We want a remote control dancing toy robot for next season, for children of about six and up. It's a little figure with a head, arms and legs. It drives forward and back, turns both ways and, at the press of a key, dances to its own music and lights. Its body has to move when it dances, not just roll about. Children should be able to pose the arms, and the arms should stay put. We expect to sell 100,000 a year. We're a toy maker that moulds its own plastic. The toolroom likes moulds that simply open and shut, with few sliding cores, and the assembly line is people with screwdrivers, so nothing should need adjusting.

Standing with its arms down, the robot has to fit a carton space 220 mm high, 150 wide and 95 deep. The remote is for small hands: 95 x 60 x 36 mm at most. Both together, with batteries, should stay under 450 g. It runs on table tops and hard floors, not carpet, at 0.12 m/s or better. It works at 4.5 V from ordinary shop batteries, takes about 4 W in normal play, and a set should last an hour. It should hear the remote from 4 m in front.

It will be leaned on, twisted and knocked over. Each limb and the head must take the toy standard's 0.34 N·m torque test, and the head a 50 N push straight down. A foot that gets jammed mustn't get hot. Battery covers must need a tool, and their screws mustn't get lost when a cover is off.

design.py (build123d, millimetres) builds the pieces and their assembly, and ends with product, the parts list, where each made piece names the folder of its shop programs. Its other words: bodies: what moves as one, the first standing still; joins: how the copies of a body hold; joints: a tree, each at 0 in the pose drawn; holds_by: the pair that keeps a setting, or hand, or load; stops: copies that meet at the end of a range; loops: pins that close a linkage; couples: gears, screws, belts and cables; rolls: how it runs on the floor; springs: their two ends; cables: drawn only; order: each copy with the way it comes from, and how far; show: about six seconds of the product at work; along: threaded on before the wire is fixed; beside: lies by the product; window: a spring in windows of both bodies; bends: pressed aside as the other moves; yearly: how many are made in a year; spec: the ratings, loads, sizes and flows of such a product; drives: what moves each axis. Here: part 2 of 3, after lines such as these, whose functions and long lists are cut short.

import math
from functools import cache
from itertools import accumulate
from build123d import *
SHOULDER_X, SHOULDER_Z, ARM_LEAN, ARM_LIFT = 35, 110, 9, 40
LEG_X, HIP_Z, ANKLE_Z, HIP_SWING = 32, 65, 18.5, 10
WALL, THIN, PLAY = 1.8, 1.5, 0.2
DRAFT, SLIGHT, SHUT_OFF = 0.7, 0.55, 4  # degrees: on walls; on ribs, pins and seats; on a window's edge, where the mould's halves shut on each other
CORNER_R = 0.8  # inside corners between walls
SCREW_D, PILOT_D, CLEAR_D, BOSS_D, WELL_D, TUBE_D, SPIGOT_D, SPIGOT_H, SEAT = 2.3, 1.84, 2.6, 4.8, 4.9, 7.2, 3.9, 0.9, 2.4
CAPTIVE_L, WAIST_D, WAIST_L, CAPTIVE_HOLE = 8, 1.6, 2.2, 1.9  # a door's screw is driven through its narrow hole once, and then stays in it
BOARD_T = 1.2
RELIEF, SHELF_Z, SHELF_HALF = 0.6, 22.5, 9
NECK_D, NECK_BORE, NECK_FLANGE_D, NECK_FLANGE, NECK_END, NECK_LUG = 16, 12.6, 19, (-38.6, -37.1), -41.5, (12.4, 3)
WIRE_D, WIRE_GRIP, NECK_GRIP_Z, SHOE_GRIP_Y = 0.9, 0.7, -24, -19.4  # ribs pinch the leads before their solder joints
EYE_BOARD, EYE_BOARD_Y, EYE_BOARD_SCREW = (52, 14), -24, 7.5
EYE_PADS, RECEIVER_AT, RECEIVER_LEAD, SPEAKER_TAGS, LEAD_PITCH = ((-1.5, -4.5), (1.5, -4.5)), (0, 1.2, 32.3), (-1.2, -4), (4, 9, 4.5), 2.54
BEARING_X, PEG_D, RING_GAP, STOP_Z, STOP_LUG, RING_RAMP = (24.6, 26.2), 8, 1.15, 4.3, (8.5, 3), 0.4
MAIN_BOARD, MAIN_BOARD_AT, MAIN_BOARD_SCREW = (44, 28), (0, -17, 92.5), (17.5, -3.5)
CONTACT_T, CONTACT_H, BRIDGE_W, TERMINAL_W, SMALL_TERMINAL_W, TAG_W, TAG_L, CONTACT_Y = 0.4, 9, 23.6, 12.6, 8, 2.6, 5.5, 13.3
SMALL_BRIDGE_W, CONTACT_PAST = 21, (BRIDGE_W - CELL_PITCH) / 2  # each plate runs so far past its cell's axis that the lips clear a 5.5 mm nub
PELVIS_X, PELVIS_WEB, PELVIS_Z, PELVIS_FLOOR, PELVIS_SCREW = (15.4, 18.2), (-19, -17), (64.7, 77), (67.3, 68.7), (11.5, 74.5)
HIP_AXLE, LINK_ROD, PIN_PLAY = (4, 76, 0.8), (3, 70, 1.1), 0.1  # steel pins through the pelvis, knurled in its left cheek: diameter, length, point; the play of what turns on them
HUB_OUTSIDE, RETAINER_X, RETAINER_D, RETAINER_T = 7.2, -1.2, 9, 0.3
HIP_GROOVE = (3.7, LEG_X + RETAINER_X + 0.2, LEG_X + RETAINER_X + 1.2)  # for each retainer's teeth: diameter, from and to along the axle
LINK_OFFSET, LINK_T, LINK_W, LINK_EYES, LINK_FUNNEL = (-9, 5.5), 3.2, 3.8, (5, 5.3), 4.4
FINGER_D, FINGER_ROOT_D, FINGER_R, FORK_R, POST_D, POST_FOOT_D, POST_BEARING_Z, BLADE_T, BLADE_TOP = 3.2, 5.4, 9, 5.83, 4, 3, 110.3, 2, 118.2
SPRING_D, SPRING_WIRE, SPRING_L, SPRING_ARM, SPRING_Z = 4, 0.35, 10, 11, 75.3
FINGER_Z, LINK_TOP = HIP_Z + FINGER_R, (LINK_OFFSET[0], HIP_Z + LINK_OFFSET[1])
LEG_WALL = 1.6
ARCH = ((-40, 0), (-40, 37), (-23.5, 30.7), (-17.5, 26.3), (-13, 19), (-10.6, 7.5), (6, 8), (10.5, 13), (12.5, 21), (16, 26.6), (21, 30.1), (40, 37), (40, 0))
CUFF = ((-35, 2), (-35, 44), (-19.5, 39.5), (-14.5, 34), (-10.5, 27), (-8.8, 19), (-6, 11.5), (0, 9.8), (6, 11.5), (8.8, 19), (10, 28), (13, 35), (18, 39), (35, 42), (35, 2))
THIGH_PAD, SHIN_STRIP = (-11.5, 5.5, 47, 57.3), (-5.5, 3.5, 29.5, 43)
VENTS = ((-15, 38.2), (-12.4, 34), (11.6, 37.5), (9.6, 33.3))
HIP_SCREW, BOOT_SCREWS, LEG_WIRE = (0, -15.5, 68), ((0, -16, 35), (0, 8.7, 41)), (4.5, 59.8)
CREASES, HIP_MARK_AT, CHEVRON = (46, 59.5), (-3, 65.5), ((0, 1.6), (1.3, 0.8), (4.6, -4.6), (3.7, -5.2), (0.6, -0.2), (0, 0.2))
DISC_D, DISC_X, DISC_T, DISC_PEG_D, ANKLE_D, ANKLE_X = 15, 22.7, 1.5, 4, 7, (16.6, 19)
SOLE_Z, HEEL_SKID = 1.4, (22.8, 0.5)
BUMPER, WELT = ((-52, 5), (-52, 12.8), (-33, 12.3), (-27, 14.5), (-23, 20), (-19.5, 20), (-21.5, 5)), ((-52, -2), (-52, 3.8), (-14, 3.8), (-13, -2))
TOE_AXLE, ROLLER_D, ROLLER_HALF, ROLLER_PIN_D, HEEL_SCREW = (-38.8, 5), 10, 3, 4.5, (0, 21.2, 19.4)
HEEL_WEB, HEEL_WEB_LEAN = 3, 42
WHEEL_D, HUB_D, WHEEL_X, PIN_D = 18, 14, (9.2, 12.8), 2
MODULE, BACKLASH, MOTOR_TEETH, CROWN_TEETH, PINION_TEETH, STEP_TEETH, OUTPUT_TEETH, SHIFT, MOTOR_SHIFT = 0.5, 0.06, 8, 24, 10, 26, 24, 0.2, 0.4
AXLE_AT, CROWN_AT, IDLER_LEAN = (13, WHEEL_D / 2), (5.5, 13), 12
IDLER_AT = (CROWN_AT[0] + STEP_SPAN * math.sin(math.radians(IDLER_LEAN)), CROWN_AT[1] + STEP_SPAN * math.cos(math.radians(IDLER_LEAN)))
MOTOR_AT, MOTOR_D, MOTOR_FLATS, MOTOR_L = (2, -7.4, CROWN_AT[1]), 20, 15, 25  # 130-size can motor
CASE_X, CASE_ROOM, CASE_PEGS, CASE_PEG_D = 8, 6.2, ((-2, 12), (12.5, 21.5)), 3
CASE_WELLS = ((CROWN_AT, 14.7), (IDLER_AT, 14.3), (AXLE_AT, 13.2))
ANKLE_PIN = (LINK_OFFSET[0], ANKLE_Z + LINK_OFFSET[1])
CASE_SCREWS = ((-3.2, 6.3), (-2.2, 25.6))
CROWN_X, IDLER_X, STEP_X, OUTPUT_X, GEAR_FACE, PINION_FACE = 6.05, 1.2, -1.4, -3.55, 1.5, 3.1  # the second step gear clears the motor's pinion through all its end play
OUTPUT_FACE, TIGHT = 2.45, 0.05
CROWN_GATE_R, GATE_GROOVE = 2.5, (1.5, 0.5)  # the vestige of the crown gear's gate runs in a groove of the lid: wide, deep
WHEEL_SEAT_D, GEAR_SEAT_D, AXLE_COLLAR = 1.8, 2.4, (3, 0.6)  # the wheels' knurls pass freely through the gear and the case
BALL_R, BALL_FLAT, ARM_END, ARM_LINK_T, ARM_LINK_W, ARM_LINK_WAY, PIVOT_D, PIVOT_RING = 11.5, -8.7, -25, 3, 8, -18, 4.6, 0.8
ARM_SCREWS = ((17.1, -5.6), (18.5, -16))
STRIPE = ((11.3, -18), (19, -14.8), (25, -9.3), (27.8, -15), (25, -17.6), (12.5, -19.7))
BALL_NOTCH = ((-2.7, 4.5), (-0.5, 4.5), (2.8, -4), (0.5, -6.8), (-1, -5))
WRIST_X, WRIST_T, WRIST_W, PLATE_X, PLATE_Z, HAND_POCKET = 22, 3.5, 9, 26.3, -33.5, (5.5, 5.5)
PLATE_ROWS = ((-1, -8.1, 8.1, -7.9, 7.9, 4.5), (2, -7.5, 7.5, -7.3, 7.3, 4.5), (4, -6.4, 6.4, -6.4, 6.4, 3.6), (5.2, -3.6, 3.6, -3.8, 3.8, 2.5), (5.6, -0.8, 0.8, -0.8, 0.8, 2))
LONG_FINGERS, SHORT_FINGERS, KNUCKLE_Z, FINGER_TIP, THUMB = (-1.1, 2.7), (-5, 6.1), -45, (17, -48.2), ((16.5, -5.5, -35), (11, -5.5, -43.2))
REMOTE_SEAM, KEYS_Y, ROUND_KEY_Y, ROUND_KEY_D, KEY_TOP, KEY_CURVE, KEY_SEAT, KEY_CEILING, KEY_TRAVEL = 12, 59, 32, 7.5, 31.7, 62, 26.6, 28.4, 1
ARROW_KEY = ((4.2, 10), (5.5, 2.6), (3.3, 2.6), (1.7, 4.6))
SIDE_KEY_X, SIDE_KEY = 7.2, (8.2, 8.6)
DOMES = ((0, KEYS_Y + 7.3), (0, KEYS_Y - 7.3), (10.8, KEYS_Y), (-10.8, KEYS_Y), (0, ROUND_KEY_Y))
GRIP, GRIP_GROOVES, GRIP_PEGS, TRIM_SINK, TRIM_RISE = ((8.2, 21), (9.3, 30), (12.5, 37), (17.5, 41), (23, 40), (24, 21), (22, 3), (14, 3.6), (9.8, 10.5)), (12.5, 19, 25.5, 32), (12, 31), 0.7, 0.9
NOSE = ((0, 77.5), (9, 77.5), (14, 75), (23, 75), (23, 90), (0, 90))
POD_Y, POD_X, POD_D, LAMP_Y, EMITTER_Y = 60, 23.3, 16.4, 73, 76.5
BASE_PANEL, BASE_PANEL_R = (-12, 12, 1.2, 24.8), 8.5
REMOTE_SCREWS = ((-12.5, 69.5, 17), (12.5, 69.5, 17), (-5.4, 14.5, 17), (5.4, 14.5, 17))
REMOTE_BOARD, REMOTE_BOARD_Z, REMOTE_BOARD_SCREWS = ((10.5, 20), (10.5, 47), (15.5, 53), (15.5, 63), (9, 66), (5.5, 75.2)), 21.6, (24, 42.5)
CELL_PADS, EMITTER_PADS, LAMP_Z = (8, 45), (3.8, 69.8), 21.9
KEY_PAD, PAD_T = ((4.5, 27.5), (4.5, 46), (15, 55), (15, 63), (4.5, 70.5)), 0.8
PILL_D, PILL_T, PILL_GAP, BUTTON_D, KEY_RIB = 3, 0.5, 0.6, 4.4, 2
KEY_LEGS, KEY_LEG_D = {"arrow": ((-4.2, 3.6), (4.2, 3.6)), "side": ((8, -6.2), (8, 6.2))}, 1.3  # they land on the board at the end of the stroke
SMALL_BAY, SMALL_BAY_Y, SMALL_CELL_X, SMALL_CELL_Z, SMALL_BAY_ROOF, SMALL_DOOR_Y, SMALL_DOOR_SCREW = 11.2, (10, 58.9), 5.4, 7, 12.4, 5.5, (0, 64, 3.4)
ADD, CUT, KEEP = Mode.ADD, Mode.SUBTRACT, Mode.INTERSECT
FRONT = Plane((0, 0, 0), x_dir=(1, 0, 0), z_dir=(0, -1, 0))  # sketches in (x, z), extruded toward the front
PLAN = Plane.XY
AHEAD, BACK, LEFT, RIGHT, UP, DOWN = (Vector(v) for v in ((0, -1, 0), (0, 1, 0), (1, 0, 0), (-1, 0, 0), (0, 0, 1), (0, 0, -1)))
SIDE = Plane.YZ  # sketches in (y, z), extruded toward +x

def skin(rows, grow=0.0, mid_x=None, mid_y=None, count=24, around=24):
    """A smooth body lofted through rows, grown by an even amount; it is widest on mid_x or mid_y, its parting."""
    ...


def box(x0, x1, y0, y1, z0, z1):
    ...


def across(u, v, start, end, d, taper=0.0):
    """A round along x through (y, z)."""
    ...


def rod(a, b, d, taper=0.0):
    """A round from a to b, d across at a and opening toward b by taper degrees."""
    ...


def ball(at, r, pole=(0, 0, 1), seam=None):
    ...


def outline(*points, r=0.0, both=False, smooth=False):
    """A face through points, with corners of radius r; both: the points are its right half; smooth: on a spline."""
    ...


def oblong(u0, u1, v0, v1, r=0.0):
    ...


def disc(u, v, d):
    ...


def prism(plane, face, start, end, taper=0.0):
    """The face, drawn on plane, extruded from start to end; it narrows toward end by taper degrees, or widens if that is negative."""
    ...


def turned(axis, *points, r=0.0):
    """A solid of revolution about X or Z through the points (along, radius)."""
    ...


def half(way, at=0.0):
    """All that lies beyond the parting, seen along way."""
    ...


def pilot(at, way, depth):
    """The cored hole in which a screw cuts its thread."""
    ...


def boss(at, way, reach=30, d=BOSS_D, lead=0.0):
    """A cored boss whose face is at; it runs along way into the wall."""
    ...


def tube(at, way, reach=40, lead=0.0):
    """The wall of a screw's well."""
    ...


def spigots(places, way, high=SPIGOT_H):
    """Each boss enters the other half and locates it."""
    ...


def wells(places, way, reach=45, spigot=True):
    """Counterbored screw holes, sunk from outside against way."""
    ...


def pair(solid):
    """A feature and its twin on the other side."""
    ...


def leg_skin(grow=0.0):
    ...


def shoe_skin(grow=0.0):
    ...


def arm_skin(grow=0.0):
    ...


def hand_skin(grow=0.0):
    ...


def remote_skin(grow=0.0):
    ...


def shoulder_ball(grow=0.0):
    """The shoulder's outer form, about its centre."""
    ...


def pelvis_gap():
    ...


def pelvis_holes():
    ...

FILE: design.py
@cache
def make_pelvis():
    """A tray that holds the hip axle, the levelling links' rod, the rocker's foot and the lower half of the centring spring. The ends of its notches stop the hips.
    Two screws hold its front; its cheeks lie between ribs of the two shells."""
    (x0, x1), (front, back), (z0, z1), end, bed = PELVIS_X, PELVIS_WEB, PELVIS_Z, SPRING_L / 2, SPRING_Z - SPRING_D / 2
    notch, sill = FINGER_R * math.sin(math.radians(HIP_SWING)) + FINGER_ROOT_D / 2 + 0.05, FINGER_Z - FINGER_ROOT_D / 2 - 0.5
    seat = outline((end + 1.4, bed - 1.1), (end + 1.4, SPRING_Z - 0.15), (end + 0.35, SPRING_Z - 0.15), (end + 0.05, SPRING_Z - 0.65), (end + 0.05, bed - 0.1), both=True)
    with BuildPart() as pelvis:
        with BuildSketch(SIDE):
            Polygon((front - 0.2, z0), (-10, z0), (-5, HIP_Z - 5), (0, HIP_Z - 5), (5.6, HIP_Z - 2), (5.6, HIP_Z + 2.5), (7.6, sill - 0.5), (7.6, z1), (notch, z1), (notch, sill),
                    (-notch, sill), (-notch, z1), (front - 0.2, z1), align=None)
        extrude(amount=x1, both=True)
        add(prism(PLAN, outline((0, front - 0.11), (2 * PELVIS_SCREW[0], front + 0.11), (2 * PELVIS_SCREW[0], 20), both=True), 40, 90), mode=KEEP)
        add(pelvis_gap(), mode=CUT)
        add(prism(FRONT, oblong(-x0 - 0.5, x0 + 0.5, *PELVIS_FLOOR), -5.3, -back + 0.1, -SLIGHT))
        add(prism(FRONT, seat, SPRING_ARM - SPRING_D / 2 - 0.8, -back + 0.1, -SLIGHT))
        for at, (d, _, _) in (((0, HIP_Z), HIP_AXLE), (LINK_TOP, LINK_ROD)):
            add(pair(across(*at, x0 - 0.4, x1 + 1, d - TIGHT).fuse(across(*at, x1 - 0.5, x1 + 1, d - TIGHT - 0.2, 45))), mode=CUT)
        add(rod((0, 0, z0), (0, 0, sill), POST_FOOT_D + PLAY), mode=CUT)
        add(pelvis_holes(), mode=CUT)
    return pelvis.part


def wire_pin(d, length, point):
    with BuildPart() as pin:
        Cylinder(d / 2, length)
        chamfer(pin.edges().filter_by(GeomType.CIRCLE), point)
    return pin.part


def make_hip_axle():
    """Both legs swing on it, each in its inner and its outer shell. It is too hard for the retainers to bite, so their teeth drop into a groove near each end."""
    d, start, end = HIP_GROOVE
    with BuildPart() as axle:
        add(wire_pin(*HIP_AXLE))
        with BuildSketch(PLAN.offset(start), PLAN.offset(-end)):
            Circle(HIP_AXLE[0])
            Circle(d / 2, mode=CUT)
        extrude(amount=end - start, mode=CUT)
    return axle.part


def make_link_rod():
    """Its points find the funnels of the levelling links as the legs are pushed on."""
    return wire_pin(*LINK_ROD)


def spring_pocket():
    """The rocker's window: the upper half of the centring spring lies in it, with room to turn."""
    end, side = SPRING_L / 2, SPRING_D / 2 + 0.6
    return prism(PLAN, oblong(-end, end, -SPRING_ARM - side, -SPRING_ARM + side), SPRING_Z + SPRING_D / 2 + 0.1, SPRING_Z - 25, -SLIGHT)


@cache
def make_rocker():
    """Its forks hold the legs' fingers, so that one leg goes back as the other advances; its blade turns the head; its hood squeezes the centring spring either way."""
    gap, foot, tip, collar = FINGER_D / 2 + 0.12, PELVIS_FLOOR[1] + 0.1, HIP_Z + HIP_AXLE[0] / 2 + 0.2, POST_BEARING_Z - 0.8
    low, high, side = SPRING_Z + 0.1, SPRING_Z + SPRING_D / 2 + 1.1, SPRING_D / 2 + 1.7
    with BuildPart() as rocker:
        add(turned(Axis.Z, (tip, 0), (tip, POST_FOOT_D / 2 - 0.3), (tip + 0.3, POST_FOOT_D / 2), (foot, POST_FOOT_D / 2), (foot, POST_D / 2), (collar - 1.2, POST_D / 2),
                   (collar - 1.1, POST_D / 2 + 1), (collar - 0.05, POST_D / 2 + 1), (collar, POST_D / 2), (BLADE_TOP - 5, POST_D / 2), (BLADE_TOP - 5, 0)))
        add(prism(SIDE, outline((NECK_D / 2 - 0.2, BLADE_TOP), (NECK_D / 2 - 0.2, BLADE_TOP - 3.5), (2, BLADE_TOP - 6), both=True, r=0.6), -BLADE_T / 2, BLADE_T / 2))
        add(pair(prism(SIDE, oblong(-gap - 1.6, gap + 1.6, FINGER_Z - 2.5, FINGER_Z + 2.5), 0, FORK_R + 2, DRAFT)))
        add(pair(prism(PLAN, outline((1.5, gap - 0.06), (FORK_R + 0.2, gap), (FORK_R + 2.2, gap + 0.7), (FORK_R + 2.2, -gap - 0.7), (FORK_R + 0.2, -gap), (1.5, 0.06 - gap)), FINGER_Z - 2.6, FINGER_Z + 2.6)
                 - rod((0, 0, 0), (0, 0, 99), POST_D)), mode=CUT)
        add(prism(SIDE, oblong(side - SPRING_ARM - 0.5, -1, low + 0.1, high - 0.1), -1.2, 1.2))
        add(pair(prism(SIDE, oblong(-SPRING_ARM - side, -SPRING_ARM + side, low, high), 0, SPRING_L / 2 + 1.3, SLIGHT)))
        add(spring_pocket(), mode=CUT)
    return rocker.part


def board(face, holes):
    with BuildPart() as bare:
        with BuildSketch():
            add(face)
            for x, y, d in holes:
                with Locations((x, y)):
                    Circle(d / 2, mode=CUT)
        extrude(amount=BOARD_T)
    return bare.part


def make_main_board():
    (w, h), (x, y) = MAIN_BOARD, MAIN_BOARD_SCREW
    return board(oblong(-w / 2, w / 2, -h / 2, h / 2), [(x, y, CLEAR_D), (-x, y, CLEAR_D)])


def make_eye_board():
    w, h = EYE_BOARD
    return board(oblong(-w / 2, w / 2, -h / 2, h / 2), [(x, 0, CLEAR_D) for x in (-EYE_BOARD_SCREW, EYE_BOARD_SCREW)])


# ---------------------------------------------------------------- Arms: the left one, about the shoulder's centre

def shoulder_openings(way):
    """The bore of the peg, and the slot in which the arm's link swings."""
    slot = [(r * math.cos(a := math.radians(turn)) - s * (ARM_LINK_W / 2 + 0.02) * math.sin(a), r * math.sin(a) + s * (ARM_LINK_W / 2 + 0.02) * math.cos(a))
            for turn, r, s in ((ARM_LINK_WAY, 6, -1), (ARM_LINK_WAY, 16, -1), (ARM_LINK_WAY + ARM_LIFT, 16, 1), (ARM_LINK_WAY + ARM_LIFT, 6, 1))]
    return [across(0, 0, -15, -6, PEG_D - 3.2), prism(FRONT, outline(*slot), way.Y, -way.Y * (ARM_LINK_T / 2 + 0.15))]


def shoulder_half(way):
    """Half a ball with its flanged peg; the lug on the flange meets the torso's stops."""
    flange = BEARING_X[0] - RING_GAP - SHOULDER_X
    face = ARM_LINK_T / 2 + PIVOT_RING * (way == BACK)
    with BuildPart() as room:
        add(shoulder_ball(-THIN))
        add(rod(way * face, way * 12, TUBE_D, DRAFT), mode=CUT)
    add(shoulder_ball())
    add(turned(Axis.X, (-5, 0), (-5, PEG_D / 2), (flange, PEG_D / 2), (flange - 0.06, 5.75), (flange - 2, 5.75), (flange - 2.3, 0)))
    add(box(flange - 1.95, flange - 0.1, -STOP_LUG[1], STOP_LUG[1], -STOP_LUG[0], -4))
    add(half(way), mode=KEEP)
    add(room.part, mode=CUT)
    add(shoulder_openings(way), mode=CUT)
    return face


@cache
def make_left_shoulder_front():
    with BuildPart() as shoulder:
        face = shoulder_half(AHEAD)
        add(prism(FRONT, outline(*BALL_NOTCH, r=0.6), 5, 15) - shoulder_ball(-0.45), mode=CUT)
        add(rod(AHEAD * face, BACK * (face + PIVOT_RING), PIVOT_D, -SLIGHT))
        add(pilot(BACK * (face + PIVOT_RING), AHEAD, 11), mode=CUT)
    return shoulder.part


@cache
def make_left_shoulder_rear():
    with BuildPart() as shoulder:
        wells([BACK * shoulder_half(BACK)], BACK, 12, spigot=False)
    return shoulder.part


@cache
def make_arm_link():
    """The arm hangs on it; its edge shows in the gap beside the shoulder."""
    (ax, az), (bx, bz) = ARM_SCREWS
    with BuildPart() as link:
        with BuildSketch(FRONT):
            with Locations(Location((0, 0), ARM_LINK_WAY) * Location((math.hypot(ax, az) / 2, 0))):
                SlotCenterToCenter(math.hypot(ax, az), ARM_LINK_W)
            SlotCenterPoint(((ax + bx) / 2, (az + bz) / 2), (bx, bz), ARM_LINK_W - 0.6)
            Circle(PIVOT_D / 2 + 0.08, mode=CUT)
            with Locations(*ARM_SCREWS):
                Circle(SPIGOT_D / 2 + 0.05, mode=CUT)
        extrude(amount=ARM_LINK_T / 2, both=True)
    return link.part


def arm_screws(way):
    return [Vector(x, 0, z) + way * ARM_LINK_T / 2 for x, z in ARM_SCREWS]


def arm_openings(way):
    slot = oblong(WRIST_X - WRIST_T / 2 - 0.03, WRIST_X + WRIST_T / 2 + 0.03, ARM_END - 1, ARM_END + 3)
    return [ball((0, 0, 0), BALL_R + 0.5, pole=(0, 1, 0), seam=(-1, 0, 0)), prism(FRONT, slot, -way.Y * (WRIST_W / 2 + 0.1), way.Y, -SLIGHT)]


def arm_half(way, inside):
    side = -way.Y
    with BuildPart() as room:
        add(arm_skin(-WALL + 0.1) & prism(FRONT, oblong(-20, 50, ARM_END + THIN, 20), -side, side * 20, DRAFT))
        add(inside, mode=CUT)
    add(arm_skin() & prism(FRONT, oblong(-20, 50, ARM_END, 20), 0, side * 20, DRAFT))
    if way == AHEAD:
        add(arm_skin(0.5) & prism(FRONT, outline(*STRIPE, r=0.7), 2, 20))
    add(prism(FRONT, outline((0, -22.6), (40, -21), (40, -20), (0, -21.6)), -side, side * 20, -1) - arm_skin(-0.4), mode=CUT)  # the cuff's groove
    add(room.part, mode=CUT)
    add(arm_openings(way), mode=CUT)


@cache
def make_left_arm_front():
    with BuildPart() as arm:
        arm_half(AHEAD, [boss(at, AHEAD) for at in arm_screws(AHEAD)])
        spigots(arm_screws(AHEAD), AHEAD, ARM_LINK_T - 0.1)
    return arm.part


@cache
def make_left_arm_rear():
    with BuildPart() as arm:
        arm_half(BACK, [tube(at, BACK) for at in arm_screws(BACK)])
        wells(arm_screws(BACK), BACK, 15, spigot=False)
    return arm.part


def digit(*joints):
    """A finger through joints (place, radius), round at each of them but the first."""
    bones = [Solid.make_cone(r - 0.03, s - 0.03, (Vector(b) - Vector(a)).length, Plane(a, z_dir=Vector(b) - Vector(a))) for (a, r), (b, s) in zip(joints, joints[1:])]
    return bones[0].fuse(*bones[1:], *(ball(at, r, pole=(0, 1, 0), seam=(0.6, 0, 0.8)) for at, r in joints[1:]))


def hand_pocket(grow=0.0):
    y, z = (v + grow for v in HAND_POCKET)
    return oblong(-y, y, PLATE_Z - z, PLATE_Z + z, r=2.5 + grow)


@cache
def make_left_hand():
    """Cored out from the back, which the hand plate covers; a T-shaped tab hangs it in the arm."""
    top, neck = oblong(-20, 20, -60, ARM_END - 0.05), WRIST_W / 2
    tab = outline((neck, ARM_END - 1.5), (neck, ARM_END + 1.65), (neck + 1.6, ARM_END + 1.7), (neck + 1.6, ARM_END + 4), both=True, r=0.3)
    with BuildPart() as hand:
        add(hand_skin())
        add(prism(SIDE, top, WRIST_X, 0, DRAFT).fuse(prism(SIDE, top, WRIST_X, PLATE_X, DRAFT)), mode=KEEP)
        for y in LONG_FINGERS:
            add(digit(((WRIST_X, y, -39), 2.3), ((WRIST_X, y, KNUCKLE_Z), 2.1), ((FINGER_TIP[0], y, FINGER_TIP[1]), 1.35)))
        for y in SHORT_FINGERS:
            add(digit(((WRIST_X, y, -38), 2.2), ((WRIST_X, y, KNUCKLE_Z + 1.7), 1.85)))
        add(digit((THUMB[0], 2.6), (THUMB[1], 1.45)))  # it clears the hip as the arm swings
        add(prism(SIDE, tab, WRIST_X - WRIST_T / 2, WRIST_X + WRIST_T / 2))
        add(prism(SIDE, hand_pocket(), PLATE_X + 0.1, 5, DRAFT) & (hand_skin(-WALL) + half(LEFT, WRIST_X - 3)), mode=CUT)
    return hand.part


@cache
def make_hand_plate():
    y, z = HAND_POCKET
    with BuildPart() as plate:
        add(skin(PLATE_ROWS, count=12) & half(UP))
        add(prism(PLAN, oblong(0.06 - z, z - 0.06, 0.06 - y, y - 0.06, r=2.5), 0, -2.5, DRAFT))
        add(prism(PLAN, oblong(1.1 - z, z - 1.1, 1.1 - y, y - 1.1, r=1.5), -3, 3.2, 1), mode=CUT)
    return plate.part


# ---------------------------------------------------------------- Legs and shoes: the left ones, about their own seam

def arch(s):
    return prism(SIDE, outline(*ARCH, r=3), -s, s * 30, -DRAFT)


def link_eye(turn):
    """Where the levelling link's rod lies in a leg that has swung by turn."""
    at = Vector(*LINK_OFFSET).rotate(Axis.Z, turn)
    return at.X, at.Y + HIP_Z


def chevron():
    """The mark on the hips and the ankle discs, with its three dots."""
    with BuildSketch(mode=Mode.PRIVATE) as mark:
        add(outline(*CHEVRON, both=True))
        with PolarLocations(4, 3, 15, 150, endpoint=True):
            Circle(0.6)
    return mark.sketch


def leg_half(way, inside, pads=()):
    """Hip ball, thigh and flared boot in one shell; the ankle's journal is behind the disc. The boot's arch lands on the shoe and stops the ankle."""
    s = way.X
    guide = across(LINK_OFFSET[0], HIP_Z - 1.5, s * (LINK_T / 2 + 0.3), s * 15, 3, DRAFT)  # the levelling link runs between two of these
    with BuildPart() as room:
        add(leg_skin(-LEG_WALL))
        add([across(0, ANKLE_Z, s * (DISC_X - 1.4), s * 30, DISC_D + 1.4, 3), guide, *inside], mode=CUT)
    add(leg_skin() & half(way))
    for face in (outline(*CUFF), *pads):
        add(leg_skin(RELIEF) & prism(SIDE, face, 0, s * 30, DRAFT))
    add([prism(SIDE, oblong(-30, 30, z - 0.3, z + 0.3), -s, s * 15, -1) - leg_skin(-0.3) for z in CREASES], mode=CUT)
    add(across(0, ANKLE_Z, s * (DISC_X + 0.1), s * 19.5, DISC_D + 1.8, 5))
    add(across(*HIP_SCREW[1:], 0, 4.5 if s > 0 else -7.5, TUBE_D + 0.6, -2))
    add(room.part, mode=CUT)
    add([arch(s), across(*link_eye(HIP_SWING), s * (LINK_T / 2 + PLAY), -s * 2, LINK_EYES[1] + 0.4, DRAFT)], mode=CUT)
    add([across(0, ANKLE_Z, s * (ANKLE_X[1] + 0.1), s * (DISC_X - 1), ANKLE_D + 2.4, DRAFT), across(0, ANKLE_Z, s * ANKLE_X[0], s * 20, ANKLE_D, DRAFT)])
    add([across(0, ANKLE_Z, s * DISC_X, s * 30, DISC_D + 0.7), across(0, ANKLE_Z, s * 15, s * 23, DISC_PEG_D - 0.07, SLIGHT)], mode=CUT)


@cache
def make_left_leg_outer():
    # The axle's outer bearing; its rim pushes the retainer on
    face, bore_d = RETAINER_X + RETAINER_T + 0.1, HIP_AXLE[0] + PIN_PLAY
    bearing = across(0, HIP_Z, face, 15, RETAINER_D - 0.8, SLIGHT) - across(0, HIP_Z, 16, face - 1, bore_d - 0.21, SLIGHT)
    with BuildPart() as leg:
        leg_half(LEFT, [tube(HIP_SCREW, LEFT, lead=1), bearing, *(boss(at, LEFT, lead=1) for at in BOOT_SCREWS)], (oblong(*THIGH_PAD, r=3), oblong(*SHIN_STRIP, r=1.5)))
        add(bearing & half(RIGHT, -0.5))
        add(across(0, HIP_Z, face + 1.6, face - 0.1, bore_d, 35), mode=CUT)
        with BuildSketch(SIDE.offset(5)) as marks:
            for y, z in VENTS:
                with Locations(Location((y, z), math.copysign(25, -y))):
                    SlotOverall(3.8, 1.1)
            with Locations(HIP_MARK_AT):
                add(chevron())
        add(extrude(marks.sketch, amount=25, dir=LEFT, mode=Mode.PRIVATE) - leg_skin(-0.4), mode=CUT)
        wells([HIP_SCREW], LEFT, 15)
        spigots(BOOT_SCREWS, LEFT)
    return leg.part


def link_slot():
    """The levelling link's rod stands still while the leg swings round it."""
    with BuildSketch(mode=Mode.PRIVATE) as slot:
        SlotArc(Edge.make_three_point_arc(*(link_eye(k * (HIP_SWING + 1)) for k in (-1, 0, 1))), LINK_ROD[0] + 0.8)
    return slot.sketch.face()


def lead_notch():
    """Open to the seam, so that the motor's leads are laid in with their plug on."""
    y, z = LEG_WIRE
    return prism(SIDE, oblong(y - 2, 12, z - 1.9, z + 1.8), 1, -13, SHUT_OFF)


def finger_core():
    return across(0, FINGER_Z, PELVIS_X[0] - 2 - LEG_X, -2, 2, DRAFT)


@cache
def make_left_leg_inner():
    hub, tip, root, bore_d = PELVIS_X[1] + PLAY - LEG_X, FORK_R - LEG_X, PELVIS_X[0] - 0.4 - LEG_X, HIP_AXLE[0] + PIN_PLAY
    web, r, reach = oblong(-1.3, 1.3, HIP_Z + 3, FINGER_Z - 1.8), FINGER_D / 2, RETAINER_D / 2 + 1.3
    finger = turned(Axis.X, (tip, 0), (tip, r - 0.01), (tip + 3.4, r + 0.03), (root, FINGER_ROOT_D / 2 - 0.03), (-4, FINGER_ROOT_D / 2 + 0.1), (-4, 0)).moved(Location((0, 0, FINGER_Z)))
    # Four ribs on the hub keep the retainer centred; the front one also keeps the levelling link's eye before its rod
    ribs = [prism(SIDE, oblong(-u, u, HIP_Z - v, HIP_Z + v), -0.1, -15, -SLIGHT) for u, v in ((reach, 0.5), (0.5, reach))]
    inside = [across(*HIP_SCREW[1:], 1, -12, TUBE_D - 0.2, DRAFT), across(0, HIP_Z, RETAINER_X + 0.5, -15, HUB_OUTSIDE, SLIGHT), prism(SIDE, web, -4.8, -15, -SLIGHT), *ribs,
              *(tube(at, RIGHT, lead=1) for at in BOOT_SCREWS)]
    with BuildPart() as leg:
        leg_half(RIGHT, inside)
        # The hub, and the finger that works the rocker and meets the hip's stops
        add([across(0, HIP_Z, hub, -9.5, HUB_OUTSIDE + 0.2, DRAFT), prism(SIDE, web, hub + 0.3, -9.8, -SLIGHT)])
        add(finger.fuse(ball((tip, 0, FINGER_Z), r, pole=(1, 0, 0))) - leg_skin(-LEG_WALL / 2))
        add([across(0, HIP_Z, hub - 0.1, 1, bore_d - 0.01, SLIGHT), across(0, HIP_Z, hub + 0.6, hub - 0.1, bore_d - 0.2, 45), across(0, HIP_Z, RETAINER_X, 1, RETAINER_D + PLAY, 3)], mode=CUT)
        add([lead_notch(), prism(SIDE, link_slot(), -2, -15), finger_core()], mode=CUT)
        add(pilot(HIP_SCREW, RIGHT, 6.3), mode=CUT)
        wells(BOOT_SCREWS, RIGHT, 25)
        spigots([HIP_SCREW], RIGHT)
    return leg.part


@cache
def make_ankle_disc():
    r = DISC_D / 2
    with BuildPart() as cap:
        add(turned(Axis.Z, (0, 0), (0, r), (DISC_T - 0.5, r), (DISC_T, r - 0.7), (DISC_T + 0.1, 0)))
        add(rod((0, 0, 0), (0, 0, -5), DISC_PEG_D - 0.05, -SLIGHT) - rod((0, 0, -0.1), (0, 0, -6), 1.6, 1))
        with BuildSketch(PLAN.offset(DISC_T - 0.35)):
            add(chevron())
        extrude(amount=1, mode=CUT)
    return cap.part


@cache
def make_levelling_link():
    """As long as the leg and parallel to it, so the sole stays flat. Both eyes turn on steel; the upper one is a funnel from either side."""
    length, (low, high), top = HIP_Z - ANKLE_Z, LINK_EYES, LINK_ROD[0] + PIN_PLAY
    with BuildPart() as link:
        with BuildSketch():
            Circle(low / 2)
            with Locations((0, length)):
                Circle(high / 2)
            Rectangle(LINK_W, length, align=(Align.CENTER, Align.MIN))
            Circle((PIN_D + PIN_PLAY) / 2, mode=CUT)
            with Locations((0, length)):
                Circle(top / 2, mode=CUT)
        extrude(amount=LINK_T / 2, both=True)
        chamfer([edge for edge in link.edges().filter_by(GeomType.CIRCLE) if math.isclose(edge.radius, top / 2)], (LINK_FUNNEL - top) / 2)
    return link.part


def shoe_openings():
    """For the gearbox and link above, and the wheels and roller below; the roller's leaves room for the vestige of its gate."""
    toe = TOE_AXLE[0]
    faces = (outline((0, -13.5), (10.6, -12.5), (10.6, 16.2), (0, 17), both=True), outline((0, 2.8), (WHEEL_X[1] + 0.5, 3.6), (WHEEL_X[1] + 0.5, 20.8), (0, 21.6), both=True),
             outline((0, toe - 5.05), (ROLLER_HALF + 0.7, toe - 4.8), (ROLLER_HALF + 0.7, toe + 4.8), (0, toe + 5.05), both=True))
    return [prism(PLAN, face, *span) for face, span in zip(faces, ((20, 35), (-5, 6), (-5, 6)))]


def shoe_half(way, inside):
    s = way.X
    heel, skid = HEEL_SKID  # catches the robot as it rocks back, and takes the weight off the wheels
    sole = outline((-70, SOLE_Z), (heel - 1, SOLE_Z), (heel, skid), (70, skid), (70, 70), (-70, 70))
    with BuildPart() as room:
        add(shoe_skin(-THIN) & prism(SIDE, oblong(-70, 70, SOLE_Z + THIN, 70), -s, s * 30, SLIGHT))
        add(prism(SIDE, oblong(SHOE_GRIP_Y - 0.5, SHOE_GRIP_Y + 0.5, MOTOR_AT[2] + MOTOR_FLATS / 2 + WIRE_GRIP, 30), -s, s * 20, -SLIGHT), mode=CUT)  # pinches the leads on the motor
        add(shoe_openings())
        add([across(*at, s * (CASE_X + 0.1), s * 22, CASE_PEG_D + 2.3, DRAFT) - across(*at, s * CASE_X, s * 23, CASE_PEG_D - TIGHT, -2) for at in CASE_PEGS] + inside, mode=CUT)
    add(shoe_skin())
    for band in (BUMPER, WELT):
        add(shoe_skin(0.5) & prism(SIDE, outline(*band), -s, s * 30, DRAFT))
    add(prism(SIDE, sole, 0, s * 30, SLIGHT), mode=KEEP)
    add(across(0, ANKLE_Z, s * (ANKLE_X[1] - 0.1), s * 13, ANKLE_D + 2.6, 3))
    add(room.part, mode=CUT)
    add(across(0, ANKLE_Z, s * 12.5, s * 20, ANKLE_D + 0.15), mode=CUT)


@cache
def make_left_shoe_outer():
    axle = Vector(ROLLER_HALF + PLAY, *TOE_AXLE)
    web = Location(HEEL_SCREW[1:], HEEL_WEB_LEAN) * oblong(BOSS_D / 3, BOSS_D, -HEEL_WEB / 2, HEEL_WEB / 2)  # joins the heel's boss to the wall
    with BuildPart() as shoe:
        shoe_half(LEFT, [boss(HEEL_SCREW, LEFT, lead=1) + prism(SIDE, web, -1, 20, -SLIGHT), boss(axle, LEFT, d=TUBE_D - 0.4)])
        add(across(*TOE_AXLE, axle.X, -axle.X, ROLLER_PIN_D, -SLIGHT))  # the roller turns on the toe screw's boss
        add(pilot((-axle.X, *TOE_AXLE), LEFT, 2 * axle.X + 0.5), mode=CUT)
        spigots([HEEL_SCREW], LEFT)
    return shoe.part


@cache
def make_left_shoe_inner():
    axle = Vector(-ROLLER_HALF - PLAY, *TOE_AXLE)
    with BuildPart() as shoe:
        shoe_half(RIGHT, [tube(HEEL_SCREW, RIGHT, lead=1), tube(axle, RIGHT, 20)])
        wells([HEEL_SCREW], RIGHT, 25)
        wells([axle], RIGHT, 25, spigot=False)
    return shoe.part


# ---------------------------------------------------------------- Foot drive, the same in both shoes

def teeth(count, shift, addendum=0.9):
    """An involute gear's outline, 20 degrees, with a tooth on +x."""
    alpha, pitch = math.radians(20), MODULE * count / 2
    base, root, tip = pitch * math.cos(alpha), pitch + MODULE * (shift - 1.2), pitch + MODULE * (shift + addendum)
    thick = (MODULE * (math.pi / 2 + 2 * shift * math.tan(alpha)) - BACKLASH) / (2 * pitch) + math.tan(alpha) - alpha
    low = max(base, root)
    flank = [(r, thick - math.tan(a := math.acos(base / r)) + a) for r in (low, low + (tip - low) * 0.4, tip)]
    edges = []
    for k in range(count):
        def point(r, turn):
            return Vector(r * math.cos(turn + k * math.tau / count), r * math.sin(turn + k * math.tau / count))
        up, down, foot = [point(r, -a) for r, a in flank], [point(r, a) for r, a in reversed(flank)], flank[0][1]
        edges += [Edge.make_three_point_arc(*up), Edge.make_line(up[-1], down[0]), Edge.make_three_point_arc(*down), Edge.make_line(point(root, foot), point(root, math.tau / count - foot))]
        if root < low:
            edges += [Edge.make_line(point(root, -foot), up[0]), Edge.make_line(down[-1], point(root, foot))]
    return Face(Wire(edges))


def bore(d, length):
    add(rod((0, 0, -1), (0, 0, length + 1), d), mode=CUT)


@cache
def make_motor_pinion():
    with BuildPart() as gear:
        extrude(teeth(MOTOR_TEETH, MOTOR_SHIFT, 0.7), amount=4.5, dir=UP)
        bore(PIN_D - TIGHT, 4.5)
    return gear.part


@cache
def make_crown_gear():
    """Face teeth for the motor's pinion, round the first spur pinion."""
    back, axis, pitch = 1.35, CROWN_X - MOTOR_AT[0], MODULE * MOTOR_TEETH / 2
    alpha, sections = math.radians(20), []
    for r in (5.9, 6.95):
        rolls = r * MOTOR_TEETH / CROWN_TEETH
        lean = math.acos(pitch * math.cos(alpha) / rolls)
        gap = 2 * rolls * (MODULE * (math.pi / 2 + 2 * MOTOR_SHIFT * math.tan(alpha)) / (2 * pitch) + math.tan(alpha) - alpha - math.tan(lean) + lean)
        wide = [(math.tau * r / CROWN_TEETH - gap - BACKLASH) / 2 + (axis - rolls - z) * math.tan(lean) for z in (back, back + 0.9)]
        sections.append(Wire.make_polygon([(r, -wide[0], back), (r, wide[0], back), (r, wide[1], back + 0.9), (r, -wide[1], back + 0.9)]))
    with BuildPart() as gear:
        add(rod((0, 0, 0), (0, 0, back), 14.05))
        with PolarLocations(0, CROWN_TEETH):
            add(Solid.make_loft(sections, ruled=True))
        extrude(teeth(PINION_TEETH, SHIFT).moved(Location((0, 0, back))), amount=CROWN_X - STEP_X - PLAY - back, dir=UP)
        bore(PIN_D + 0.1, 7)
    return gear.part


@cache
def make_step_gear():
    with BuildPart() as gear:
        extrude(teeth(STEP_TEETH, -SHIFT), amount=GEAR_FACE, dir=UP)
        extrude(teeth(PINION_TEETH, SHIFT), amount=GEAR_FACE + PINION_FACE, dir=UP)
        bore(PIN_D + 0.1, 6)
    return gear.part

@cache
def make_output_gear():
    with BuildPart() as gear:
        extrude(teeth(OUTPUT_TEETH, -SHIFT), amount=OUTPUT_FACE, dir=UP)
        bore(GEAR_SEAT_D - TIGHT, OUTPUT_FACE)
    return gear.part


def case_room(s):
    """The gears' wells, the motor's bed and its two bearing seats."""
    seam, face, z = MOTOR_AT
    rear = face - MOTOR_L - 0.1
    bed = rod((seam, 0, z), (seam, -40, z), MOTOR_D + 0.1) & prism(SIDE, oblong(rear - 0.05, face + 0.1, z - MOTOR_FLATS / 2 - 0.1, z + MOTOR_FLATS / 2 + 0.3), seam - s, seam + s * 12, SLIGHT)
    return [*(across(*at, s * CASE_ROOM, seam - s, d, SLIGHT) for at, d in CASE_WELLS), prism(SIDE, oblong(face + 1.4, CROWN_AT[0], z - 3.4, z + 3.4), seam - s, s * CASE_ROOM, SLIGHT),
            bed, rod((seam, face - 1, z), (seam, face + 2, z), 6.1), rod((seam, rear + 1, z), (seam, rear - 3, z), 10.4)]


def case_bracket():
    return outline((-11.6, 26.8), (-11.6, 21.3), (-6.8, 21.3), (-5, 16), (4, 16), (4, 28.5), (-4, 28.5), r=1.5)


def cradle_edges(s):
    """The edges of the motor's cradle and of its strap, which lean."""
    seam, face, z = MOTOR_AT
    rear = face - MOTOR_L - 2.3
    return prism(SIDE, outline((face + 3, 2), (face - 6.5, 2), (face - 9.4, z - 4.5), (rear, z - 4.5), (rear, z + 4.5), (face + 3, z + 5.3)), seam, seam + s * 12, SHUT_OFF)


def case_half(s):
    """It parts on the motor's axis. Two straps hook behind the motor, whose flat lies in the cradle."""
    seam, face, z = MOTOR_AT
    lean = Vector(*IDLER_AT) + (Vector(*IDLER_AT) - Vector(*CROWN_AT)).normalized() * 0.85
    rear, bracket = face - MOTOR_L - 0.1, seam if s > 0 else -LINK_T / 2 - PLAY
    cradle = prism(SIDE, oblong(rear - 1.3, face + 1.4, 4, z + 9), seam, seam + s * 12, SLIGHT) & cradle_edges(s)
    add([across(*at, s * CASE_X, seam, d + 2, SLIGHT) for at, d in CASE_WELLS])
    add(prism(SIDE, oblong(face + 0.3, CROWN_AT[0], 3.9, z + 4.6, r=1), seam, s * CASE_X, SLIGHT))
    add(rod((seam, 0, z), (seam, -40, z), MOTOR_D + 2.7) & cradle)
    add(prism(SIDE, case_bracket(), bracket, bracket + s * WALL, 1))
    add([across(*ANKLE_PIN, s * (CASE_X + 1), s * (LINK_T / 2 + PLAY), 4.4, SLIGHT), across(*CASE_SCREWS[1], s * CASE_X, bracket, BOSS_D + 0.2, SLIGHT)])
    add([across(*at, s * CASE_X, s * (CASE_X + 2.4), CASE_PEG_D, -2) for at in CASE_PEGS])
    add([across(*at, s * (CASE_X + 1), s * (CASE_X - 1), 4.4, 2) for at, _ in CASE_WELLS])
    add(case_room(s), mode=CUT)
    add(across(lean.X, lean.Y, IDLER_X + 0.15 if s > 0 else IDLER_X - GEAR_FACE - PINION_FACE - 0.15, s * 7, 5.3, SLIGHT))
    add([across(*at, -CASE_X - 0.05, CASE_X + 0.05, PIN_D + 0.05) for at in (CROWN_AT, IDLER_AT)] + [across(*AXLE_AT, -10, 10, PIN_D + 0.15)], mode=CUT)
    add(across(*ANKLE_PIN, s * (CASE_X + 0.05), 0, PIN_D - 0.02, SLIGHT), mode=CUT)  # the ends of the levelling link's pin wedge in these


@cache
def make_gearcase():
    with BuildPart() as case:
        case_half(-1)
        add(across(*CASE_SCREWS[1], MOTOR_AT[0], -LINK_T / 2 - 1, BOSS_D, SLIGHT))
        add([pilot((MOTOR_AT[0], *at), RIGHT, 12) for at in CASE_SCREWS], mode=CUT)
    return case.part


@cache
def make_gearcase_lid():
    with BuildPart() as lid:
        case_half(1)
        add([across(*at, 0, 9, CLEAR_D - 0.1, SLIGHT) for at in CASE_SCREWS], mode=CUT)
        wide, deep = GATE_GROOVE
        add(across(*CROWN_AT, CASE_ROOM + deep, CASE_ROOM - 1, 2 * CROWN_GATE_R + wide, 5) - across(*CROWN_AT, CASE_ROOM + deep, CASE_ROOM - 1, 2 * CROWN_GATE_R - wide, -5), mode=CUT)
    return lid.part


def axle_profile():
    """The output gear is pressed up to a collar, and each wheel up to a step."""
    r, seat, gear, collar, (step, end), face = PIN_D / 2, WHEEL_SEAT_D / 2, GEAR_SEAT_D / 2, AXLE_COLLAR[0] / 2, WHEEL_X, OUTPUT_X - OUTPUT_FACE
    tip = [(step, r), (step + 0.3, seat), (end - 0.3, seat), (end, seat - 0.2), (end, 0)]
    middle = [(face, r), (face + 0.4, gear), (OUTPUT_X, gear), (OUTPUT_X, collar), (OUTPUT_X + AXLE_COLLAR[1], collar), (OUTPUT_X + AXLE_COLLAR[1], r)]
    return [(-x, radius) for x, radius in reversed(tip)] + middle + tip


def make_axle():
    with BuildPart() as axle:
        add(turned(Axis.Z, *axle_profile()))
    return axle.part


def make_wheel():
    wide, r = WHEEL_X[1] - WHEEL_X[0], HUB_D / 2
    with BuildPart() as wheel:
        add(turned(Axis.Z, (0, PIN_D / 2 + 0.05), (0, r + 0.8), (0.9, r + 0.8), (0.9, r), (wide - 0.3, r), (wide, r - 0.3), (wide, r - 1.2), (1.4, r - 1.3), (1.4, 2.4), (wide, 2.3),
                   (wide, (WHEEL_SEAT_D - TIGHT) / 2), (0.35, (WHEEL_SEAT_D - TIGHT) / 2)))
    return wheel.part


def make_tyre():
    wide, r = WHEEL_X[1] - WHEEL_X[0], WHEEL_D / 2
    with BuildPart() as tyre:
        add(turned(Axis.Z, (0.9, HUB_D / 2 - 0.18), (0.9, r - 0.4), (1.3, r), (wide - 0.6, r), (wide, r - 0.6), (wide, HUB_D / 2 - 0.18)))
    return tyre.part


def make_roller():
    r, hole = ROLLER_D / 2, ROLLER_PIN_D / 2 + 0.1
    with BuildPart() as roller:
        add(turned(Axis.Z, (-ROLLER_HALF, hole + 0.06), (-ROLLER_HALF, r - 0.5), (0.6 - ROLLER_HALF, r - 0.04), (0, r), (ROLLER_HALF - 0.6, r - 0.04), (ROLLER_HALF, r - 0.5), (ROLLER_HALF, hole)))
    return roller.part


# ---------------------------------------------------------------- Remote

@cache
def key_outline(kind, grow=0.0):
    """About the middle of the cluster; the round key about its own."""
    if grow:
        return Face(key_outline(kind).outer_wire().offset_2d(grow, kind=Kind.INTERSECTION))
    if kind == "arrow":
        return outline(*ARROW_KEY, both=True, r=0.7)
    with BuildSketch() as shape:
        if kind == "round":
            Circle(ROUND_KEY_D / 2)
        else:
            wide, high = SIDE_KEY
            with BuildLine():
                ThreePointArc((SIDE_KEY_X, -high), (SIDE_KEY_X + wide, 0), (SIDE_KEY_X, high))
                Line((SIDE_KEY_X, high), (SIDE_KEY_X, -high))
            make_face()
            fillet(shape.vertices(), 1.2)
    face = shape.sketch.face()
    return face if face.normal_at().Z > 0 else -face


KEYS = {"forward": ("arrow", KEYS_Y, 0), "back": ("arrow", KEYS_Y, 180), "right": ("side", KEYS_Y, 0), "left": ("side", KEYS_Y, 180), "dance": ("round", ROUND_KEY_Y, 0)}


def key(kind, pocket, rib, arrow=None, top=KEY_TOP):
    """A cap whose rib stands on a button of the key pad; its flange lies under the shell."""
    face, centre = key_outline(kind), (0, 0, top - KEY_CURVE)
    with BuildPart() as cap:
        add(prism(PLAN, face, KEY_SEAT, top + 1, SLIGHT) & ball(centre, KEY_CURVE, pole=(1, 0, 0), seam=(0, 0, -1)))
        add(prism(PLAN, key_outline(kind, 0.65), KEY_SEAT - 1, KEY_SEAT))
        for x, y in KEY_LEGS.get(kind, ()):
            add(rod((x, y, REMOTE_BOARD_Z + KEY_TRAVEL), (x, y, KEY_SEAT - 0.5), KEY_LEG_D, 1))
        add(prism(PLAN, pocket, KEY_SEAT - 1.1, KEY_CEILING, 1) - prism(PLAN, rib, KEY_SEAT - 1.2, top, -1), mode=CUT)
        if arrow:
            add(prism(PLAN, arrow, KEY_CEILING, top + 1) - ball(centre, KEY_CURVE - 0.3, pole=(1, 0, 0), seam=(0, 0, -1)), mode=CUT)
    return cap.part


@cache
def make_arrow_key():
    return key("arrow", oblong(-3.2, 3.2, 5.7, 8.9, r=1), oblong(-KEY_RIB / 2, KEY_RIB / 2, 0, 20), outline((0, 9.2), (2.6, 7), (1.1, 7), (1.1, 5.6), both=True))


@cache
def make_side_key():
    return key("side", outline((8.4, -5.8), (12.6, -3.4), (14, 0), (12.6, 3.4), (8.4, 5.8), r=1), oblong(0, 20, -KEY_RIB / 2, KEY_RIB / 2),
               outline((14, 0), (11.6, 2.5), (11.6, 1.1), (8.8, 1.1), (8.8, -1.1), (11.6, -1.1), (11.6, -2.5)))


@cache
def make_round_key():
    return key("round", disc(0, 0, ROUND_KEY_D - 2.2), oblong(-5, 5, -KEY_RIB / 2, KEY_RIB / 2), top=KEY_TOP - 1)


@cache
def make_key_pad():
    """Each button is short and stout, so that its thin web takes the stroke. The carbon pill that is moulded onto it bridges two pads of the board at about three fifths of the key's travel."""
    z, r, top, pill = REMOTE_BOARD_Z, BUTTON_D / 2, KEY_SEAT - 0.9, REMOTE_BOARD_Z + PILL_GAP + PILL_T
    with BuildPart() as pad:
        add(prism(PLAN, outline(*KEY_PAD, both=True, r=1.5), z, z + PAD_T))
        with Locations(*DOMES):
            add(turned(Axis.Z, (z + 0.4, 0), (z + 0.4, r + 1.35), (z + PAD_T, r + 1.35), (z + PAD_T + 1.35, r), (top, r - 0.05), (top, 0)))
            add(turned(Axis.Z, (z - 1, 0), (z - 1, r + 0.65), (z + PAD_T, r + 0.65), (z + PAD_T + 0.95, r - 0.3), (z + PAD_T + 0.95, PILL_D / 2 + 0.1), (pill, PILL_D / 2), (pill, 0)), mode=CUT)
        add([box(-0.4, 0.4, 20, 75, z - 1, z + 0.25), box(-20, 20, KEYS_Y - 0.4, KEYS_Y + 0.4, z - 1, z + 0.25)], mode=CUT)  # vents the domes
        add(rod((0, REMOTE_BOARD_SCREWS[1], z - 1), (0, REMOTE_BOARD_SCREWS[1], z + 2), BOSS_D + 0.3), mode=CUT)
        add([rod((*at, z - 1), (*at, z + 2), KEY_LEG_D + 0.8).moved(Location((0, y, 0), turn)) for kind, y, turn in KEYS.values() for at in KEY_LEGS.get(kind, ())], mode=CUT)
    return pad.part


def grip_zone(grow=0.0):
    face = outline(*((x - grow * (x < 20), y + grow * (y - 21) / 19) for x, y in GRIP), smooth=True)
    return prism(PLAN, face, -5, 40) - prism(PLAN, oblong(0, 13.5 - grow, -9, 60), REMOTE_SEAM - 1, -9, DRAFT)


def nose_zone(grow=0.0):
    return prism(PLAN, outline(*((x, y - grow) for x, y in NOSE), both=True), -5, 40)


def remote_outside(way):
    add(remote_skin() & half(way, way.Z * REMOTE_SEAM))
    add(remote_skin(0.35) & prism(FRONT, oblong(*BASE_PANEL, r=BASE_PANEL_R), -3, 2) & half(way, way.Z * REMOTE_SEAM))
    add([zone - remote_skin(-TRIM_SINK) for zone in (*pair(grip_zone(0.12)), nose_zone(0.12))], mode=CUT)
    pad = turned(Axis.X, (18, 0), (18, POD_D / 2 + 0.7), (POD_X - 0.1, POD_D / 2 + 0.5), (POD_X + 0.35, 0)).moved(Location((0, POD_Y, REMOTE_SEAM)))
    add(pair(pad & half(way, way.Z * REMOTE_SEAM)))


def remote_room(way):
    return remote_skin(-WALL) & prism(PLAN, oblong(-40, 40, WALL + 0.3, 99), REMOTE_SEAM - way.Z, REMOTE_SEAM + way.Z * 25, DRAFT)


def emitter_rib(way):
    return prism(PLAN, oblong(-4.4, 4.4, EMITTER_Y - 1, EMITTER_Y + 2.2), REMOTE_SEAM - way.Z, REMOTE_SEAM + way.Z * 14, -SLIGHT)


def remote_seam_holes():
    z = REMOTE_SEAM
    emitter = rod((0, EMITTER_Y - 3, z), (0, 90, z), 5.15).fuse(rod((0, EMITTER_Y - 0.05, z), (0, EMITTER_Y + 1.05, z), 6))
    return [*(hole for y in GRIP_PEGS for hole in pair(across(y, z, 13, 20, 2.6))), *pair(across(POD_Y, z, 19, 26, 3.15)), emitter]


@cache
def make_remote_top():
    with BuildPart() as room:
        add(remote_room(UP))
        with BuildSketch(PLAN.offset(KEY_SEAT)) as deck:
            with Locations((0, KEYS_Y)):
                Ellipse(16.5, 12)
            with Locations((0, ROUND_KEY_Y)):
                Circle(ROUND_KEY_D / 2 + 1.4)
        extrude(deck.sketch, amount=-2.8)
        extrude(deck.sketch, amount=6, mode=CUT)
        add([emitter_rib(UP), *(boss(at, UP) for at in REMOTE_SCREWS), *(boss((0, y, REMOTE_BOARD_Z), UP) for y in REMOTE_BOARD_SCREWS)], mode=CUT)
    with BuildPart() as shell:
        remote_outside(UP)
        add(remote_skin(0.5) & prism(PLAN, Face(Wire(Edge.make_ellipse(18.5, 12.6, Plane((0, KEYS_Y, 0))))), 20, 40))
        add(room.part, mode=CUT)
        add([prism(PLAN, key_outline(kind, PLAY), KEY_SEAT - 0.5, 35, SLIGHT).moved(Location((0, y, 0), turn)) for kind, y, turn in KEYS.values()], mode=CUT)
        add([rod((0, LAMP_Y, 20), (0, LAMP_Y, 30), 3.2), rod((0, LAMP_Y, 20), (0, LAMP_Y, LAMP_Z + 1.1), 4.1), pilot((0, REMOTE_BOARD_SCREWS[1], REMOTE_BOARD_Z), UP, 5.4)], mode=CUT)
        add(remote_seam_holes(), mode=CUT)
        spigots(REMOTE_SCREWS, UP)
    return shell.part


def small_bay(grow=0.0):
    y0, y1 = SMALL_BAY_Y
    bay = prism(PLAN, oblong(-SMALL_BAY - grow, SMALL_BAY + grow, y0 - grow, y1 + grow), SMALL_BAY_ROOF + grow, -1 + 1.5 * bool(grow), -SLIGHT)
    return bay.fillet(CORNER_R + grow, bay.edges().group_by(Axis.Z)[-1])


def small_door_outline(grow=0.0):
    return outline((SMALL_BAY + grow, SMALL_DOOR_Y - grow), (SMALL_BAY + grow, SMALL_BAY_Y[1] + 1.2 + grow), (3.6 + grow, SMALL_BAY_Y[1] + 1.2 + grow), (3.6 + grow, SMALL_DOOR_SCREW[1] + 3.6 + grow), both=True, r=1)


@cache
def make_remote_bottom():
    (y0, y1), (_, post_y, post_z), roof = SMALL_BAY_Y, SMALL_DOOR_SCREW, SMALL_BAY_ROOF
    with BuildPart() as room:
        add(remote_room(DOWN) & half(UP, THIN))
        add(emitter_rib(DOWN), mode=CUT)
    with BuildPart() as shell:
        remote_outside(DOWN)
        add(half(UP), mode=KEEP)
        add(room.part, mode=CUT)
        add([small_bay(1.3), *(tube(at, DOWN, 4) for at in REMOTE_SCREWS[2:])])
        add([tube(at, DOWN, 16.5) & remote_skin(-WALL / 2) for at in REMOTE_SCREWS[:2]])
        add(rod((0, post_y, REMOTE_BOARD_Z - BOARD_T), (0, post_y, post_z), BOSS_D - 0.3, SLIGHT))  # takes the door's screw and props the board
        add(prism(PLAN, oblong(-0.7, 0.7, y1 + 0.8, post_y - 1.5), roof, post_z, -SLIGHT))
        add([small_bay(), prism(PLAN, small_door_outline(0.1), -1, THIN + 0.05), pilot(SMALL_DOOR_SCREW, UP, 9)], mode=CUT)
        plates = ((y0, 1, -SMALL_BRIDGE_W / 2, SMALL_BRIDGE_W / 2), *((y1, -1, x - SMALL_TERMINAL_W / 2, x + SMALL_TERMINAL_W / 2) for x in (-SMALL_CELL_X, SMALL_CELL_X)))
        lips = [(y0, 1, s * (SMALL_BRIDGE_W / 2 - 0.5), s * (SMALL_BAY + 0.5)) for s in (1, -1)] + [(y1, -1, s * (SMALL_CELL_X + 3.5), s * (SMALL_BAY + 0.5)) for s in (1, -1)] + [(y1, -1, -1.9, 1.9)]
        add([prism(PLAN, oblong(a, b, y - k * 0.6, y + k * 1.05), 2, roof + 0.5, -SLIGHT) for y, k, a, b in lips])
        add([prism(PLAN, oblong(a + 0.04, b - 0.04, y + k * 0.03, y + k * (CONTACT_T + 0.07)), roof - 0.9, 1, -SLIGHT) for y, k, a, b in plates], mode=CUT)
        add(pair(box(SMALL_CELL_X - TAG_W / 2 - 0.2, SMALL_CELL_X + TAG_W / 2 + 0.2, y1 - 1.05, y1, roof - 1, roof + 3)), mode=CUT)
        wells(REMOTE_SCREWS[:2], DOWN, 20)
        wells(REMOTE_SCREWS[2:], DOWN, 5.5)
        add(remote_seam_holes(), mode=CUT)
    return shell.part


@cache
def make_remote_door():
    _, y, z = SMALL_DOOR_SCREW
    with BuildPart() as door:
        add(prism(PLAN, small_door_outline(), 0, THIN))
        add(prism(PLAN, oblong(-4, 4, SMALL_DOOR_Y, SMALL_DOOR_Y + 1.7), 1, THIN + 1.2))
        add(prism(PLAN, oblong(-4, 4, SMALL_DOOR_Y - 1.3, SMALL_DOOR_Y + 1), THIN + 0.1, THIN + 1.2))  # the tongue
        add(rod((0, y, 1), (0, y, z), 6.9, -1))
        add(rod((0, y, z - 1.3), (0, y, -1), WELL_D - 0.1, 1).fuse(rod((0, y, 0), (0, y, 5), CAPTIVE_HOLE)), mode=CUT)
    return door.part


@cache
def make_right_grip():
    with BuildPart() as grip:
        add(remote_skin(TRIM_RISE) & grip_zone() & half(UP, 3))
        add([prism(PLAN, oblong(10.8, 25, y - 0.65, y + 0.65, r=0.6), 5, 40) - remote_skin(TRIM_RISE - 0.5) for y in GRIP_GROOVES], mode=CUT)
        add(remote_skin(0.06 - TRIM_SINK), mode=CUT)
        add([across(y, REMOTE_SEAM, 13.4, 20, 2.4, SLIGHT) & remote_skin(-0.2) for y in GRIP_PEGS])
    return grip.part


@cache
def make_nose_cap():
    with BuildPart() as cap:
        add(remote_skin(TRIM_RISE) & nose_zone())
        add([remote_skin(0.06 - TRIM_SINK)], mode=CUT)
        add(rod((0, 78, REMOTE_SEAM), (0, 90, REMOTE_SEAM), 5.2), mode=CUT)
    return cap.part


@cache
def make_side_pod():
    r = POD_D / 2
    with BuildPart() as pod:
        with BuildSketch(Plane.XZ):
            with BuildLine():
                Polyline((0, -2.6), (1.5, -2.6), (1.55, 1.1), (r - 3, 0.6), (r - 1.6, 0), (r, 0), (r, 0.8))
                ThreePointArc((r, 0.8), (r / 2, 2.15), (0, 2.6))
                Line((0, 2.6), (0, -2.6))
            make_face()
        revolve(axis=Axis.Z)
        add(prism(PLAN, oblong(-4, 4, -1.2, 1.2, r=1.1), 1.8, 3.2, 5))
    return pod.part


def make_remote_board():
    """Its parts hang below it; the keys' pads are on the other side."""
    return board(outline(*REMOTE_BOARD, both=True), [(0, y, CLEAR_D) for y in REMOTE_BOARD_SCREWS] + [(x, LAMP_Y, 0.9) for x in (-LEAD_PITCH / 2, LEAD_PITCH / 2)])


# ---------------------------------------------------------------- The other side's pieces

def mirrored(piece):
    with BuildPart() as other:
        add(mirror(piece, Plane.YZ, mode=Mode.PRIVATE))
    return other.part


def make_right_shoulder_front():
    return mirrored(make_left_shoulder_front())


def make_right_shoulder_rear():
    return mirrored(make_left_shoulder_rear())


def make_right_arm_front():
    return mirrored(make_left_arm_front())


def make_right_arm_rear():
    return mirrored(make_left_arm_rear())


def make_right_hand():
    return mirrored(make_left_hand())


def make_right_leg_outer():
    return mirrored(make_left_leg_outer())


def make_right_leg_inner():
    return mirrored(make_left_leg_inner())


def make_right_shoe_outer():
    return mirrored(make_left_shoe_outer())


def make_right_shoe_inner():
    return mirrored(make_left_shoe_inner())


def make_left_grip():
    return mirrored(make_right_grip())


# ---------------------------------------------------------------- Bought parts

@cache
def make_screw(length, washer=0.0, captive=False):
    """A cross-recessed tapping screw; washer: the diameter of its collar; captive: its shank is waisted under the head."""
    r, head = SCREW_D / 2, ((0, washer / 2), (0.6, washer / 2), (0.6, 2.2)) if washer else ((0, 2.2),)
    shank = ((-WAIST_L, r), (-WAIST_L, WAIST_D / 2), (0, WAIST_D / 2)) if captive else ((0, r),)
    with BuildPart() as screw:
        add(turned(Axis.Z, (-length, 0), (-length, 0.25), (0.8 * SCREW_D - length, r), *shank, *head, (1.1, 2.2), (1.9, 1.45), (1.9, 0)))
        add([box(-1.1, 1.1, -0.25, 0.25, 1, 2), box(-0.25, 0.25, -1.1, 1.1, 1, 2)], mode=CUT)
    return screw.part


@cache
def make_gear_pin():
    with BuildPart() as pin:
        Cylinder(PIN_D / 2, 2 * CASE_X, align=(Align.CENTER, Align.CENTER, Align.MIN))
        chamfer(pin.edges().filter_by(GeomType.CIRCLE), 0.2)
    return pin.part


@cache
def make_retainer():
    """A push-on washer whose six teeth close on the floor of the hip axle's groove."""
    r, root, rise = HIP_GROOVE[0] / 2, HIP_AXLE[0] / 2 + 1, 0.6
    with BuildPart() as retainer:
        add(turned(Axis.Z, (0, root), (0, RETAINER_D / 2), (RETAINER_T, RETAINER_D / 2), (RETAINER_T, root), (rise + RETAINER_T, r), (rise, r)))
        with BuildSketch():
            with PolarLocations(r, 6):
                Rectangle(2.2, 0.4)
        extrude(amount=2, mode=CUT)
    return retainer.part


def make_pill():
    with BuildPart() as pill:
        Cylinder(PILL_D / 2, PILL_T, align=(Align.CENTER, Align.CENTER, Align.MIN))
    return pill.part


def make_o_ring(hole, cord):
    with BuildPart() as ring:
        Torus((hole + cord) / 2, cord / 2)
    return ring.part


def make_cell(d, length):
    r, top, nub = d / 2, length - 1.2, 0.18 * d
    with BuildPart() as cell:
        add(turned(Axis.Z, (0, 0), (0, r - 0.4), (0.4, r), (top - 0.4, r), (top, r - 0.4), (top, nub), (length, nub), (length, 0)))
    return cell.part
